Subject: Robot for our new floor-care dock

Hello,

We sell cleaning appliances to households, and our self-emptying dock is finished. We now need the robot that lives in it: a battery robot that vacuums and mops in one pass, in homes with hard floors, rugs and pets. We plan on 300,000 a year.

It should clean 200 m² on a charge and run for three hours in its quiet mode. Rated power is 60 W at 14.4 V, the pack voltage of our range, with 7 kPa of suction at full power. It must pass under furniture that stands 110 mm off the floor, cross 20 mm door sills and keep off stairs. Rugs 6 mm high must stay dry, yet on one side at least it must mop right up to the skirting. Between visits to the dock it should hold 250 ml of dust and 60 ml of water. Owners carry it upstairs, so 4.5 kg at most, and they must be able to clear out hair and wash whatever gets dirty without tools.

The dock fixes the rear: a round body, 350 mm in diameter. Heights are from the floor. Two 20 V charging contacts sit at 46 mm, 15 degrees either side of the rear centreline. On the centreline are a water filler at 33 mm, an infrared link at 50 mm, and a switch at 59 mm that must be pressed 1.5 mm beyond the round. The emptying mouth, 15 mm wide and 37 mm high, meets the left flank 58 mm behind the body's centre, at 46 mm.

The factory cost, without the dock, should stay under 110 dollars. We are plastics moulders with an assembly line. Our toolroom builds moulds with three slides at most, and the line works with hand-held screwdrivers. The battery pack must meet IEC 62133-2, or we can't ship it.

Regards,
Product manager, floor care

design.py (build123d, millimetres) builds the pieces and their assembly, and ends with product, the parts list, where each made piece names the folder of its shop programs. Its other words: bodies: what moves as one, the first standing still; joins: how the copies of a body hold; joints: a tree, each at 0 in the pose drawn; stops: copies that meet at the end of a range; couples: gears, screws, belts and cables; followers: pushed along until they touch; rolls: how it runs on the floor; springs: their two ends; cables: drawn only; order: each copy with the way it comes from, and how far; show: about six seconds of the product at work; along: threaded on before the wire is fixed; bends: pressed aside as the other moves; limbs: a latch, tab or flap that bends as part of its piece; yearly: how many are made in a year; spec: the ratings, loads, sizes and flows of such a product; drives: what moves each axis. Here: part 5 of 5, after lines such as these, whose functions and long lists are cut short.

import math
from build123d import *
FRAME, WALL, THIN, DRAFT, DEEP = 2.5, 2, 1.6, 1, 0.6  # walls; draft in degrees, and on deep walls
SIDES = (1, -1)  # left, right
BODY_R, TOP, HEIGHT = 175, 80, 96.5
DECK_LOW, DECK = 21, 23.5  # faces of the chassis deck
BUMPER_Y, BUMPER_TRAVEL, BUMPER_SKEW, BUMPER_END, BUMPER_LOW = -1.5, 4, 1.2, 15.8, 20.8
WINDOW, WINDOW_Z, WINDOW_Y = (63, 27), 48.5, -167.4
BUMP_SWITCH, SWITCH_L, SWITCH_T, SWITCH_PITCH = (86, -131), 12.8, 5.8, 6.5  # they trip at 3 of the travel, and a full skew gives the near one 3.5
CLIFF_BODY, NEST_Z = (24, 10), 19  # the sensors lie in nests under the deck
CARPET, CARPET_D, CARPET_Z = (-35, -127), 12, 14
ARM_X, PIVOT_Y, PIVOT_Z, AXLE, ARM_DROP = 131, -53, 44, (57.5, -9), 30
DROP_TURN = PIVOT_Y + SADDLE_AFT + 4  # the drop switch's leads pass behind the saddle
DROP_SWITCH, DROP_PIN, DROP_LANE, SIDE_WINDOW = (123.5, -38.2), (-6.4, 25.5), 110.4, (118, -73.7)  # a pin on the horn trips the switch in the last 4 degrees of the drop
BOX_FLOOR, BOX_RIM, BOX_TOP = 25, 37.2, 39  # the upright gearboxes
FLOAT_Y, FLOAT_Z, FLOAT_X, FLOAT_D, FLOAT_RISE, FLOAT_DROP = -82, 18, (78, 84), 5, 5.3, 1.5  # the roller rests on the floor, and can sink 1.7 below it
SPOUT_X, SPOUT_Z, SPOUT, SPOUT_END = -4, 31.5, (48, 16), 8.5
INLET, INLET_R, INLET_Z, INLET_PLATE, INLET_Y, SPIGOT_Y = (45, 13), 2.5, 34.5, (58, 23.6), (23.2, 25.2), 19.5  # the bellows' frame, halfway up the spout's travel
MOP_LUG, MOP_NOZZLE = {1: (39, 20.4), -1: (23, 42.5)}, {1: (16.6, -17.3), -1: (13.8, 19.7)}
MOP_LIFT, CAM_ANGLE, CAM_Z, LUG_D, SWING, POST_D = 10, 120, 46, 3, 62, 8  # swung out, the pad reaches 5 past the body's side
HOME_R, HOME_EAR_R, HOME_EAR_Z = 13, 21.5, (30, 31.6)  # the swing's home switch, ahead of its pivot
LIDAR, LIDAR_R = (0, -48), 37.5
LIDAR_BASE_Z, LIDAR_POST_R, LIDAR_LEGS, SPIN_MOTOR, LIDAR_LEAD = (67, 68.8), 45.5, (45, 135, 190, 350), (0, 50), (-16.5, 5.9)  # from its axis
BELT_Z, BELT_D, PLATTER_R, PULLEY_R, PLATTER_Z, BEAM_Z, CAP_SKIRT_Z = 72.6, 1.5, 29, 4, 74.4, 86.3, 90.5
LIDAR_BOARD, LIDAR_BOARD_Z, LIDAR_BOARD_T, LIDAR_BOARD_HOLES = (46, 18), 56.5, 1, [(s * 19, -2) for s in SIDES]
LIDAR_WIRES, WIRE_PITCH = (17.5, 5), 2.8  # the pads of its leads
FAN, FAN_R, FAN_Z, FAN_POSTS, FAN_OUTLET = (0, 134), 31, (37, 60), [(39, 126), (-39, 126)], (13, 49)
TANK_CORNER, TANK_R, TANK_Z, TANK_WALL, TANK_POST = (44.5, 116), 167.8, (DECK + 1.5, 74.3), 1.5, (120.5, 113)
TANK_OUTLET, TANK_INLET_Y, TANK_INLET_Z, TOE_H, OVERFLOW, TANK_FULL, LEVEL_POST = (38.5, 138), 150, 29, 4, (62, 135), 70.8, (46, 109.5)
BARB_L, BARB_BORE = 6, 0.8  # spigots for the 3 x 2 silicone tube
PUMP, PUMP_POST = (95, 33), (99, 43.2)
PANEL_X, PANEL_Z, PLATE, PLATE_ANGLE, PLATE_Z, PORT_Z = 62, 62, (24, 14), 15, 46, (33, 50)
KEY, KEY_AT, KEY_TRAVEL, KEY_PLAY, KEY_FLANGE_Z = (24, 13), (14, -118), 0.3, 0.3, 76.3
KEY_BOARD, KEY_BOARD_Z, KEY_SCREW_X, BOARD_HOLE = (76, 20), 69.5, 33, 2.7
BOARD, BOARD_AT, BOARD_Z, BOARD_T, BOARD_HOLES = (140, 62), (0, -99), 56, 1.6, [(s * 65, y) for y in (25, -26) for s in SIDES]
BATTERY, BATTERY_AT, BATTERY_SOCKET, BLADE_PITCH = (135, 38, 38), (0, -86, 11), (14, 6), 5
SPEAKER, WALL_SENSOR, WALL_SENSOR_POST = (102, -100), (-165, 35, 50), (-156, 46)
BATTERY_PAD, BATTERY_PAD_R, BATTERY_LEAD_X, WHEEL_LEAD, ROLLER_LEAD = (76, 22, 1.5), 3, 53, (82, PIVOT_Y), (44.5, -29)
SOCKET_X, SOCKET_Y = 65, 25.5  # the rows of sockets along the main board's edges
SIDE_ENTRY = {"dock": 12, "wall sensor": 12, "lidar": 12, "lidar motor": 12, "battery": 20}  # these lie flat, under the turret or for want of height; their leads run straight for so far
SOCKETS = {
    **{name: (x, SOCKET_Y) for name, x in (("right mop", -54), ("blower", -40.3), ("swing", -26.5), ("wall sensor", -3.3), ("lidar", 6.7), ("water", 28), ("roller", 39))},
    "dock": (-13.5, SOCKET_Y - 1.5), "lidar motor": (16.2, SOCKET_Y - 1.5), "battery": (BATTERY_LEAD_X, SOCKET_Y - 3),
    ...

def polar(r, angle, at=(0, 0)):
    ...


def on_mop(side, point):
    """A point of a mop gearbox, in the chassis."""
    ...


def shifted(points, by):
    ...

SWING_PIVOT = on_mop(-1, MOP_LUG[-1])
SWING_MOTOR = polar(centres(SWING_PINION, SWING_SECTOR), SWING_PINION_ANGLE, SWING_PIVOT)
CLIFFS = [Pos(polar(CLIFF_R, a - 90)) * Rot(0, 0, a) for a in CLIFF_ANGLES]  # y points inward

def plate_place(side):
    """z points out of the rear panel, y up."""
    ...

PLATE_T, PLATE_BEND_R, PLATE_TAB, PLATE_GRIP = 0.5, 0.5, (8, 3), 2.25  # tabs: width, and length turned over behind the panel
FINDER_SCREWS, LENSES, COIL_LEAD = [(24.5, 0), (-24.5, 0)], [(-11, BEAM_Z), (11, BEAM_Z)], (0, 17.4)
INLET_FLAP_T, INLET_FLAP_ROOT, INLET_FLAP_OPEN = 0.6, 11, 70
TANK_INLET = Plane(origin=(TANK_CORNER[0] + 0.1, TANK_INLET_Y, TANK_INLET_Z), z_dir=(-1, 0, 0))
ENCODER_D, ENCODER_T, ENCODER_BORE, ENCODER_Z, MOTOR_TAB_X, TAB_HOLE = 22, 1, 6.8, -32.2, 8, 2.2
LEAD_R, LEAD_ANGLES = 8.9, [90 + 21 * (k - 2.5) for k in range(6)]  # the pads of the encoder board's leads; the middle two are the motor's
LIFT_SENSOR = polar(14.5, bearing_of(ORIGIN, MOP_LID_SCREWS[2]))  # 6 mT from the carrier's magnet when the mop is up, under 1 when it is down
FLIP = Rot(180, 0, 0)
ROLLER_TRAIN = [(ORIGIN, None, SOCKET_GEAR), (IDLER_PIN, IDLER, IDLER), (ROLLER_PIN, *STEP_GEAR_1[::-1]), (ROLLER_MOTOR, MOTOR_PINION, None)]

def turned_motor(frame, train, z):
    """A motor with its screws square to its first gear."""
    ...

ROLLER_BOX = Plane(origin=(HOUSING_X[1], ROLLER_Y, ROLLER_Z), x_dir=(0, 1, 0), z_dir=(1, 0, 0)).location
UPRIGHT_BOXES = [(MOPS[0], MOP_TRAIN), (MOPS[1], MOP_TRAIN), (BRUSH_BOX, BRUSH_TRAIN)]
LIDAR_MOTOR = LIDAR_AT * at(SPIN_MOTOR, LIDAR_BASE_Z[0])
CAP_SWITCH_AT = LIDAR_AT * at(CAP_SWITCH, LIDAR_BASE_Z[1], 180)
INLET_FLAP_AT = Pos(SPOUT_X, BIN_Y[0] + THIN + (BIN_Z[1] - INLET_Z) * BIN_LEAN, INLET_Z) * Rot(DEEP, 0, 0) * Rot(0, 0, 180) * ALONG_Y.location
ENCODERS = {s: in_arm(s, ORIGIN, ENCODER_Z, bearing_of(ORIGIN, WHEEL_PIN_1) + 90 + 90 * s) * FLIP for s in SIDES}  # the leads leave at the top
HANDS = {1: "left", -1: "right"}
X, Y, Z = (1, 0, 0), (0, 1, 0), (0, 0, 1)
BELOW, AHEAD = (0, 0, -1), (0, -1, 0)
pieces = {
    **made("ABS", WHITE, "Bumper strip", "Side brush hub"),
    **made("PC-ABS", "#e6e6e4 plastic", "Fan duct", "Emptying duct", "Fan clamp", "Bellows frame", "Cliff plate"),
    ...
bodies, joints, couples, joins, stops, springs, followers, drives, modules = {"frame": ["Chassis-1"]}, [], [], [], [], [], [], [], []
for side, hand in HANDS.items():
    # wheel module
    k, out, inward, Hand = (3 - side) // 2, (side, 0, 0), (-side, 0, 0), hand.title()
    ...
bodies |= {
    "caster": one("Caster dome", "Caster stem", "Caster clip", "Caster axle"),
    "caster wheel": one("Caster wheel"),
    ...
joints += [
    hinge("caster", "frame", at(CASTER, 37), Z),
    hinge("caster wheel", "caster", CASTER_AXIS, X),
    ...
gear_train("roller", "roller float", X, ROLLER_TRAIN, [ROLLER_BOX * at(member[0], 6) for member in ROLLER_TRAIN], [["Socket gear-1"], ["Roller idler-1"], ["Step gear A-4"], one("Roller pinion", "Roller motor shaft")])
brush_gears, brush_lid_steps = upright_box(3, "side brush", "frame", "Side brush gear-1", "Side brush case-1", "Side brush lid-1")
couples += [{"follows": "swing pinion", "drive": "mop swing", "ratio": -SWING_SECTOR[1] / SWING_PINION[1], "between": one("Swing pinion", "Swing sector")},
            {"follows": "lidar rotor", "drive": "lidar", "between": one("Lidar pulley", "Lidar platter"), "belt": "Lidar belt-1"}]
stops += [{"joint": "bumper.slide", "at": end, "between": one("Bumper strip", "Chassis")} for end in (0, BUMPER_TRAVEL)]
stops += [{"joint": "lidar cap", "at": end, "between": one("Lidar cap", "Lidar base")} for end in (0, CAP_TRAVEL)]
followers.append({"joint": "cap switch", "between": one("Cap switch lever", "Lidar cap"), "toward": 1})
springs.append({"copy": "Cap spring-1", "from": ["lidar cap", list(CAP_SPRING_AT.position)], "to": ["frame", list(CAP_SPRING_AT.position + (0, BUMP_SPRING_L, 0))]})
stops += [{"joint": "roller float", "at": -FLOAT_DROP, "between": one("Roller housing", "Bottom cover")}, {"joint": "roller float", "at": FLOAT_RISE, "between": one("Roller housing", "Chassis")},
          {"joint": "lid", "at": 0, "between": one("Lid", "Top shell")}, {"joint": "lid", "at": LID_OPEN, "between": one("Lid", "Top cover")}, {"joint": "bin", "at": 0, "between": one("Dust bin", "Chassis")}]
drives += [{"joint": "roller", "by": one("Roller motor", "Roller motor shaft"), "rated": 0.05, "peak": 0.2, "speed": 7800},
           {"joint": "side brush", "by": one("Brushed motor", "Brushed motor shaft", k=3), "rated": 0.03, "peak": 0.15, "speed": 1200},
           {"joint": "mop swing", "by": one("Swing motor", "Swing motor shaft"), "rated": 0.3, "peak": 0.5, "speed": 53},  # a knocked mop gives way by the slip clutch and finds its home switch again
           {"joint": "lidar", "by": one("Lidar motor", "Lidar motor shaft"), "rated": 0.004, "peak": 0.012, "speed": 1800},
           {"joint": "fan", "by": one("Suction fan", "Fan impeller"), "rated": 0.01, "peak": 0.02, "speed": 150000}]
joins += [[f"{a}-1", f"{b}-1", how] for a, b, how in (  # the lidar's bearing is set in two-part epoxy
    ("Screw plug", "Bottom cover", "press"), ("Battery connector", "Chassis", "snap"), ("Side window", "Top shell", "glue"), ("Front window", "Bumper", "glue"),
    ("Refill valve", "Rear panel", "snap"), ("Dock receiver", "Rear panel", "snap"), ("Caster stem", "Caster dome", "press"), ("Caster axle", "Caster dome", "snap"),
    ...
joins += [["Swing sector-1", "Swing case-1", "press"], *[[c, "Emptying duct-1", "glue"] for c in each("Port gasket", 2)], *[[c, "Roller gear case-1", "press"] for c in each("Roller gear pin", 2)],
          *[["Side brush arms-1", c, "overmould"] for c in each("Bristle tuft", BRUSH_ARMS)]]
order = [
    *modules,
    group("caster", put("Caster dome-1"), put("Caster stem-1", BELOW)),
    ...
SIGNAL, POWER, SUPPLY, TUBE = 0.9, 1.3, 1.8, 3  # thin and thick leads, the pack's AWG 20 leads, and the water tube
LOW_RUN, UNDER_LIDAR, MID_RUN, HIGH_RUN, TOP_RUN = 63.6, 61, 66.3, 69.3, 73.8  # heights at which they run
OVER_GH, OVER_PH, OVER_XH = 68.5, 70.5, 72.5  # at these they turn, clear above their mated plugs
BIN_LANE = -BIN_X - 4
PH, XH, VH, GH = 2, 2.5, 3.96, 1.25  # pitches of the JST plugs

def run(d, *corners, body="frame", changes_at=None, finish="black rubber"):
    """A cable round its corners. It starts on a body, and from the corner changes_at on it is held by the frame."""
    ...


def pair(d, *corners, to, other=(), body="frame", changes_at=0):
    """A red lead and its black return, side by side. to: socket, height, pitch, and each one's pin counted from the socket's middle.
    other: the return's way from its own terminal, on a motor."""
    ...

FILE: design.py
def plug(name, z, along=0):
    """The last two corners of a lead: over or before its socket on the main board, and in it."""
    x, y = shifted([SOCKETS[name]], BOARD_AT)[0]
    x, y = (x, y + along) if abs(x) == SOCKET_X else (x - along if name in SIDE_ENTRY else x + along, y)
    return (x, y + SIDE_ENTRY.get(name, 0), z), (x, y, BOARD_Z + BOARD_T)


def level(z, *points):
    return [(x, y, z) for x, y in points]


def motor_tab(k, side):
    box, train = UPRIGHT_BOXES[k]
    return tuple((turned_motor(box, train, BOX_TOP) * FLIP * Pos(side * MOTOR_TAB_X, 0, -33.5)).position)


def roller_tab(side):
    return tuple((turned_motor(ROLLER_BOX, ROLLER_TRAIN, 0) * Pos(side * MOTOR_TAB_X, 0, -40.5)).position)


def plate_tab(side, inward=0):
    return tuple(plate_place(side).from_local_coords((side * 3, PLATE[1] / 2 + 1.5, -PLATE_GRIP - PLATE_T - inward)))


def spin_tab(side):
    return tuple((LIDAR_MOTOR * Pos(side * MOTOR_TAB_X, 0, -13.5)).position)


def past_the_bin(z):
    """From the rear, along the right of the bin."""
    return level(z, (-42, 94), (-53, 75), (BIN_LANE, 75), (BIN_LANE, 10))


# Supply rails:
#   pack, 14.4 V (12 to 16.8), 6 A at most, through its blade connector and the 8 A fuse; switched off, it feeds nothing
#   battery rail, behind the main MOSFET: motor bridges, switches and blower. The power key or the dock turns it on, and the controller holds it on
#   5 V, 2 A, from the step-down converter: pump, amplifier and, through a switch of its own, the lidar
#   3.3 V, 0.6 A, from the regulator: controller, radio module, gyroscope, sensors, encoders
#   dock, 20 V, from the charging plates to the charger chip, which needs no controller: it trickles a flat pack, holds 1.25 A and 16.8 V, and watches the pack's thermistor
# Loads, each with its socket of the same name on the main board:
#   wheel motors (1.5 A peak) and their encoders, swing motor (0.5 A) with its encoder and home switch: one DRV8871 bridge each
#   mop motors (1.5 A): one DRV8870 bridge each, whose shunt shows a stall; their lift sensors
#   roller (2.5 A), side brush (0.8 A), pump and lidar motor (0.3 A): one low-side MOSFET and diode each; shunts show a jammed roller or brush, and the brush has a resettable fuse
#   blower (2.8 A): its own driver, with a speed input and a tachometer line
#   cliff, wall and level sensors: inputs; carpet sensor: a driver, an amplifier and a detector; bumper, cap and drop switches, keys, dock receiver: digital inputs
#   lidar board and obstacle sensor: serial lines. At the power key or a drop switch the controller stops all drives.
LEFT_LANE, RIGHT_LANE, PUMP_LANE = [(101, 52), (101, -16), (78, -40), (74, -70)], [(-98, 10), (-75, -30), (-70, -62)], [(PUMP[0], -14), (60, -56), (50, -67)]
LIFT_LEADS = {s: (*on_mop(s, LIFT_SENSOR), BOX_TOP + 4.5) for s in SIDES}
HOME_LEAD, LEVEL_LEAD, CAP_LEAD = (SWING_PIVOT[0] - 2.5, SWING_PIVOT[1] - HOME_R - 3), (LEVEL_POST[0] + 12, TANK_CORNER[1] - 1.4), (CAP_SWITCH_AT * Pos(0, -5, SWITCH_T / 2)).position
NOZZLES, BARB_TIP = {s: on_mop(s, MOP_NOZZLE[s]) for s in SIDES}, BOX_TOP + BARB_L
cables = [
    *pair(SUPPLY, *level(53.8, (BATTERY_LEAD_X, BATTERY_AT[1] + BATTERY_SOCKET[1] / 2), (BATTERY_LEAD_X, -44)), (BATTERY_LEAD_X, -44, MID_RUN), to=("battery", MID_RUN, VH, 1, -1)),
    *pair(POWER, roller_tab(-1), (ROLLER_LEAD[0], -16, 52.4), (ROLLER_LEAD[0], -18, MID_RUN), (ROLLER_LEAD[0], -36, MID_RUN), *level(OVER_XH, (53, -48), (53, -63)), to=("roller", OVER_XH, XH, 0.5, -0.5),
          other=[roller_tab(1), (42.5, 6, 55.5)], body="roller float", changes_at=1),
    *pair(POWER, motor_tab(0, 1), *level(TOP_RUN, *LEFT_LANE), to=("left mop", TOP_RUN, PH, -2, -1), other=[motor_tab(0, -1)]),
    *pair(SIGNAL, LIFT_LEADS[1], *level(TOP_RUN, LIFT_LEADS[1][:2], *shifted(LEFT_LANE, (2.6, 0))), to=("left mop", TOP_RUN, PH, 1, 0)),
    *pair(POWER, motor_tab(1, -1), (*SWING_PIVOT, MID_RUN), (-97, 36, MID_RUN), *level(OVER_XH, *RIGHT_LANE), to=("right mop", OVER_XH, PH, -2, -1), other=[motor_tab(1, 1), (-101, 96, 72.5)], body="mop swing", changes_at=1),
    *pair(SIGNAL, LIFT_LEADS[-1], *level(LOW_RUN, LIFT_LEADS[-1][:2], (-88, 78), SWING_PIVOT, (-95, 36)), *level(OVER_XH, *shifted(RIGHT_LANE, (2.6, 0))), to=("right mop", OVER_XH, PH, 1, 0), body="mop swing", changes_at=3),
    *pair(SIGNAL, motor_tab(2, 1), to=("side brush", 72.5, PH, -0.5, 0.5), other=[motor_tab(2, -1), (-86, -95, 72.5)]),
    *pair(SIGNAL, (SWING_MOTOR[0], SWING_MOTOR[1] - 5, 71.2), *level(71.2, (SWING_MOTOR[0], 0), (-66, -28), (-57, -64)), to=("swing", 71.2, GH, -3, -2)),
    *pair(SIGNAL, *level(27, HOME_LEAD, (-103, HOME_LEAD[1])), *level(HIGH_RUN, (-103, HOME_LEAD[1]), (-101, 4), (-68, -30), (-59, -65)), to=("swing", HIGH_RUN, GH, 0, -1)),
    *pair(SIGNAL, (PUMP[0], PUMP[1] - 4.7, 56), *level(TOP_RUN, (PUMP[0], PUMP[1] - 4.7), *PUMP_LANE), to=("water", TOP_RUN, GH, -2, -1)),
    *pair(SIGNAL, *level(MID_RUN, LEVEL_LEAD, (84, 113)), *level(TOP_RUN, (90, 92), (97.5, 40), *shifted(PUMP_LANE, (2.4, -1))), to=("water", TOP_RUN, GH, 0, 1)),
    *pair(POWER, (*polar(13, 225, FAN), MID_RUN), *level(MID_RUN, (-22, 112), (-39, 108)), *past_the_bin(MID_RUN), (-54, -30, MID_RUN), *level(OVER_XH + 0.6, (-54, -50), (-53, -64)), to=("blower", OVER_XH + 0.6, XH, -1.5, -0.5)),
    run(SIGNAL, plate_tab(-1), plate_tab(-1, 8), (*plate_tab(-1, 8)[:2], HIGH_RUN), (-44, 120, HIGH_RUN), *past_the_bin(HIGH_RUN), *level(UNDER_LIDAR, (-43, -26), (-23, -57)), *plug("dock", UNDER_LIDAR, -1.5 * PH), finish="red rubber"),
    run(SIGNAL, plate_tab(1), plate_tab(1, 8), *level(71, plate_tab(1, 8)[:2], (-18, 150), (-40, 116)), *past_the_bin(HIGH_RUN + 1), *level(UNDER_LIDAR, (-44, -27), (-24, -58)), *plug("dock", UNDER_LIDAR, -0.5 * PH)),
    *pair(SIGNAL, (-3.5, BODY_R - 9.3, PORT_Z[1]), (-14, BODY_R - 9.7, 52), *level(LOW_RUN, (-20, 158), (-46, 136), (-46, 112)), *past_the_bin(LOW_RUN), *level(UNDER_LIDAR, (-46, -28), (-27, -58)), to=("dock", UNDER_LIDAR, PH, 0.5, -0.5)),
    *pair(SIGNAL, (WALL_SENSOR[0] + 4, WALL_SENSOR[1] + 3, 58), *level(MID_RUN, (WALL_SENSOR[0] + 4, WALL_SENSOR[1] + 3), (-141, 38), (-133, 48), (-104, 48), (-104, 0), (-72, -34)), *level(UNDER_LIDAR - 1, (-50, -40), (-29, -60)),
          to=("wall sensor", UNDER_LIDAR - 1, GH, -1, 0)),
    *pair(SIGNAL, spin_tab(-1), (14, -20, 53.5), *level(UNDER_LIDAR, (26, -34), (26, -54)), to=("lidar motor", UNDER_LIDAR, PH, -0.5, 0.5), other=[spin_tab(1)]),
    *pair(SIGNAL, (LIDAR_WIRES[0], LIDAR[1] + LIDAR_WIRES[1], LIDAR_BOARD_Z + LIDAR_BOARD_T + SIGNAL / 2), *level(UNDER_LIDAR - 1.5, (36, LIDAR[1] + LIDAR_WIRES[1]), (36, -60)), to=("lidar", UNDER_LIDAR - 1.5, GH, -2, -1)),
    *pair(SIGNAL, CAP_LEAD, CAP_LEAD + (0, 10, 0), (-42, 13, MID_RUN), *level(UNDER_LIDAR - 2, (-40, -28), (-24, -60)), to=("lidar", UNDER_LIDAR - 2, GH, 2, 1)),
    *[run(SIGNAL, *[(LIDAR_LEAD[0] + x, LIDAR[1] + LIDAR_LEAD[1], z) for x, z in ((s * SIGNAL / 2, LIDAR_BASE_Z[1]), (s * WIRE_PITCH / 2, LIDAR_BOARD_Z + LIDAR_BOARD_T))], finish=finish) for s, finish in zip(SIDES, ("red rubber", "black rubber"))],
    *[run(SIGNAL, *[(s * SIGNAL / 2, LIDAR[1] + y, z) for y, z in ((COIL_LEAD[1] - 0.6, PLATTER_Z - THIN), (COIL_LEAD[1] + 1, 80), (14, 84))], body="lidar", finish=finish) for s, finish in zip(SIDES, ("red rubber", "black rubber"))],
    *pair(SIGNAL, (0, -153, WINDOW_Z + 11), (0, -153, OVER_GH), to=("obstacle sensor", OVER_GH, GH, -1.5, -0.5)),
    *pair(SIGNAL, (*CARPET, DECK_LOW), (*CARPET, 36), (CARPET[0], -138, 48), (CARPET[0], -138, OVER_GH), to=("carpet sensor", OVER_GH, GH, -0.5, 0.5)),
    *pair(SIGNAL, *level(KEY_BOARD_Z + BOARD_T + 0.7, (0, KEY_AT[1] + 8), (0, -88), (36, -88)), *level(OVER_GH, (36, -104), (19, -106)), to=("keys", OVER_GH, GH, -1.5, 1.5)),
    *pair(SIGNAL, (*SPEAKER, DECK + 7), *level(OVER_GH, SPEAKER, (50, -110)), to=("speaker", OVER_GH, GH, -0.5, 0.5)),
    # water: dock to tank, tank to pump, pump to each mop, with a loop round the swing's pivot; each tube goes over a barb, and is drawn up to it
    run(TUBE, (4, BODY_R - 11.7, PORT_Z[0]), (12, BODY_R - 11.7, PORT_Z[0]), (25, TANK_INLET_Y, TANK_INLET_Z), TANK_INLET.offset(BARB_L).origin, finish="clear"),
    run(TUBE, (PUMP[0] + 5, PUMP[1] + 2, 60), *level(70.4, (PUMP[0] + 5, PUMP[1] + 2), (92, 72)), *level(66.6, (88, 109.5), (TANK_OUTLET[0], 109.5), TANK_OUTLET), (*TANK_OUTLET, TANK_Z[0] + TOE_H + BARB_L), finish="clear"),
    run(TUBE, (PUMP[0] - 5, PUMP[1] + 2, 60), *level(70.4, (PUMP[0] - 5, PUMP[1] + 2), NOZZLES[1]), (*NOZZLES[1], BARB_TIP), finish="clear"),
    run(TUBE, (*NOZZLES[-1], BARB_TIP), *level(73.4, NOZZLES[-1], (-103, 75), (-103, 52), (-77.5, 52), (-77.5, 80), (-54, 81), (-40, 97), (40, 97)), *level(70.8, (60, 80), (84, 78), (PUMP[0], PUMP[1] + 2)), (PUMP[0], PUMP[1] + 2, 60),
        body="mop swing", changes_at=3, finish="clear"),
]
for side, hand in HANDS.items():
    (x, y), (switch_x, switch_y), cliff_at = WHEEL_LEAD, DROP_SWITCH, tuple(CLIFFS[(3 + side) // 2].position)[:2]
    pads = [tuple((ENCODERS[side] * Pos(*polar(LEAD_R, a), ENCODER_T)).position) for a in LEAD_ANGLES[2:4][::-side]]
    sided = lambda z, *points: level(z, *[(side * x, y) for x, y in points])
    cables += [
        *pair(POWER, pads[0], (side * x, y - 0.8, PIVOT_Z + LEAD_R), *sided(OVER_PH, (x, y - 0.8), (x, -72)), to=(f"{hand} wheel", OVER_PH, PH, -2.5, -1.5), other=pads[1:], body=f"{hand} wheel arm", changes_at=1),
        *pair(SIGNAL, *sided(69.6, (switch_x, switch_y + 5), (switch_x, DROP_TURN), (DROP_LANE, DROP_TURN), (DROP_LANE, -108), (98, -118)), to=(f"{hand} side sensors", 69.6, GH, 1.5, 2.5)),
        *pair(SIGNAL, *sided(NEST_Z, (131.6, -71.4), (124, -71.4)), *sided(71.6, (124, -71.4), (124, -86), (114, -110), (99, -121)), to=(f"{hand} side sensors", 71.6, GH, -2.5, -1.5)),
        *pair(SIGNAL, (*cliff_at, DECK_LOW), (*cliff_at, OVER_GH), to=(f"{hand} cliff sensor", OVER_GH, GH, -1.5, -0.5)),
        *pair(SIGNAL, *sided(72.4, (BUMP_SWITCH[0] - 5.1, BUMP_SWITCH[1] + 5), (BUMP_SWITCH[0] - 5.1, -117), (53, -90), (41, -96)), to=(f"{hand} bumper switch", 72.4, GH, -0.5, 0.5)),
    ]

product = {
    "name": "Robot vacuum and mop",
    "yearly": 300000,
    "pieces": pieces,
    "bodies": bodies,
    "joins": joins,
    "joints": joints,
    "stops": stops,
    "couples": couples,
    "followers": followers,
    "springs": springs,
    "drives": drives,
    "limbs": [{"name": "inlet flap", "of": "Inlet flap-1", "box": [[-INLET[0], -INLET[1], -0.1], [INLET[0], INLET_FLAP_ROOT, 1]], "at": list((INLET_FLAP_AT * Pos(0, INLET_FLAP_ROOT, INLET_FLAP_T / 2)).position), "axis": X, "range": [0, INLET_FLAP_OPEN]}],
    "bends": [["Bellows-1", "Roller housing-1"]],  # its front collar grips the spout and rises with it while the fold flexes
    "rolls": {"along": AHEAD, "wheels": [["left wheel", "Tyre-1"], ["right wheel", "Tyre-2"], ["caster wheel", "Caster wheel-1"]]},
    "cables": cables,
    "order": order,
    "show": [
        {"move": {"roll": 250, "lidar": 720, "roller": 1440, "side brush": 720, "left mop": 720, "right mop": -720, "fan": 3600}, "seconds": 2, "steady": True},
        {"move": {"roll": 400, "lidar": 1260, "roller": 2520, "side brush": 1260, "left mop": 1260, "right mop": -1260, "fan": 6300, "mop swing": SWING}, "seconds": 1.5, "steady": True},
        {"move": {"roll": 500, "lidar": 1620, "roller": 3240, "side brush": 1620, "left mop": 1620, "right mop": -1620, "fan": 8100, "mop swing": 0, "bumper.slide": BUMPER_TRAVEL}, "seconds": 1, "steady": True},
        {"move": {"roll": 380, "lidar": 2160, "bumper.slide": 0, "left mop": 1620 - CAM_ANGLE, "right mop": CAM_ANGLE - 1620, "left mop lift": CAM_ANGLE, "right mop lift": -CAM_ANGLE, "roller float": FLOAT_RISE}, "seconds": 1.5},
    ],
    "spec": {"size": [350, 353, HEIGHT], "grams": 3700, "volts": 14.4, "watts": 60, "run_hours": 3,
             "flows": [{"of": "air", "bar": 0.07, "in": [SPOUT_X, SPOUT_END - 2, SPOUT_Z], "out": [*FAN, FAN_Z[0] - 4], "open": {"inlet flap": INLET_FLAP_OPEN}, "bore": 10}]},
}
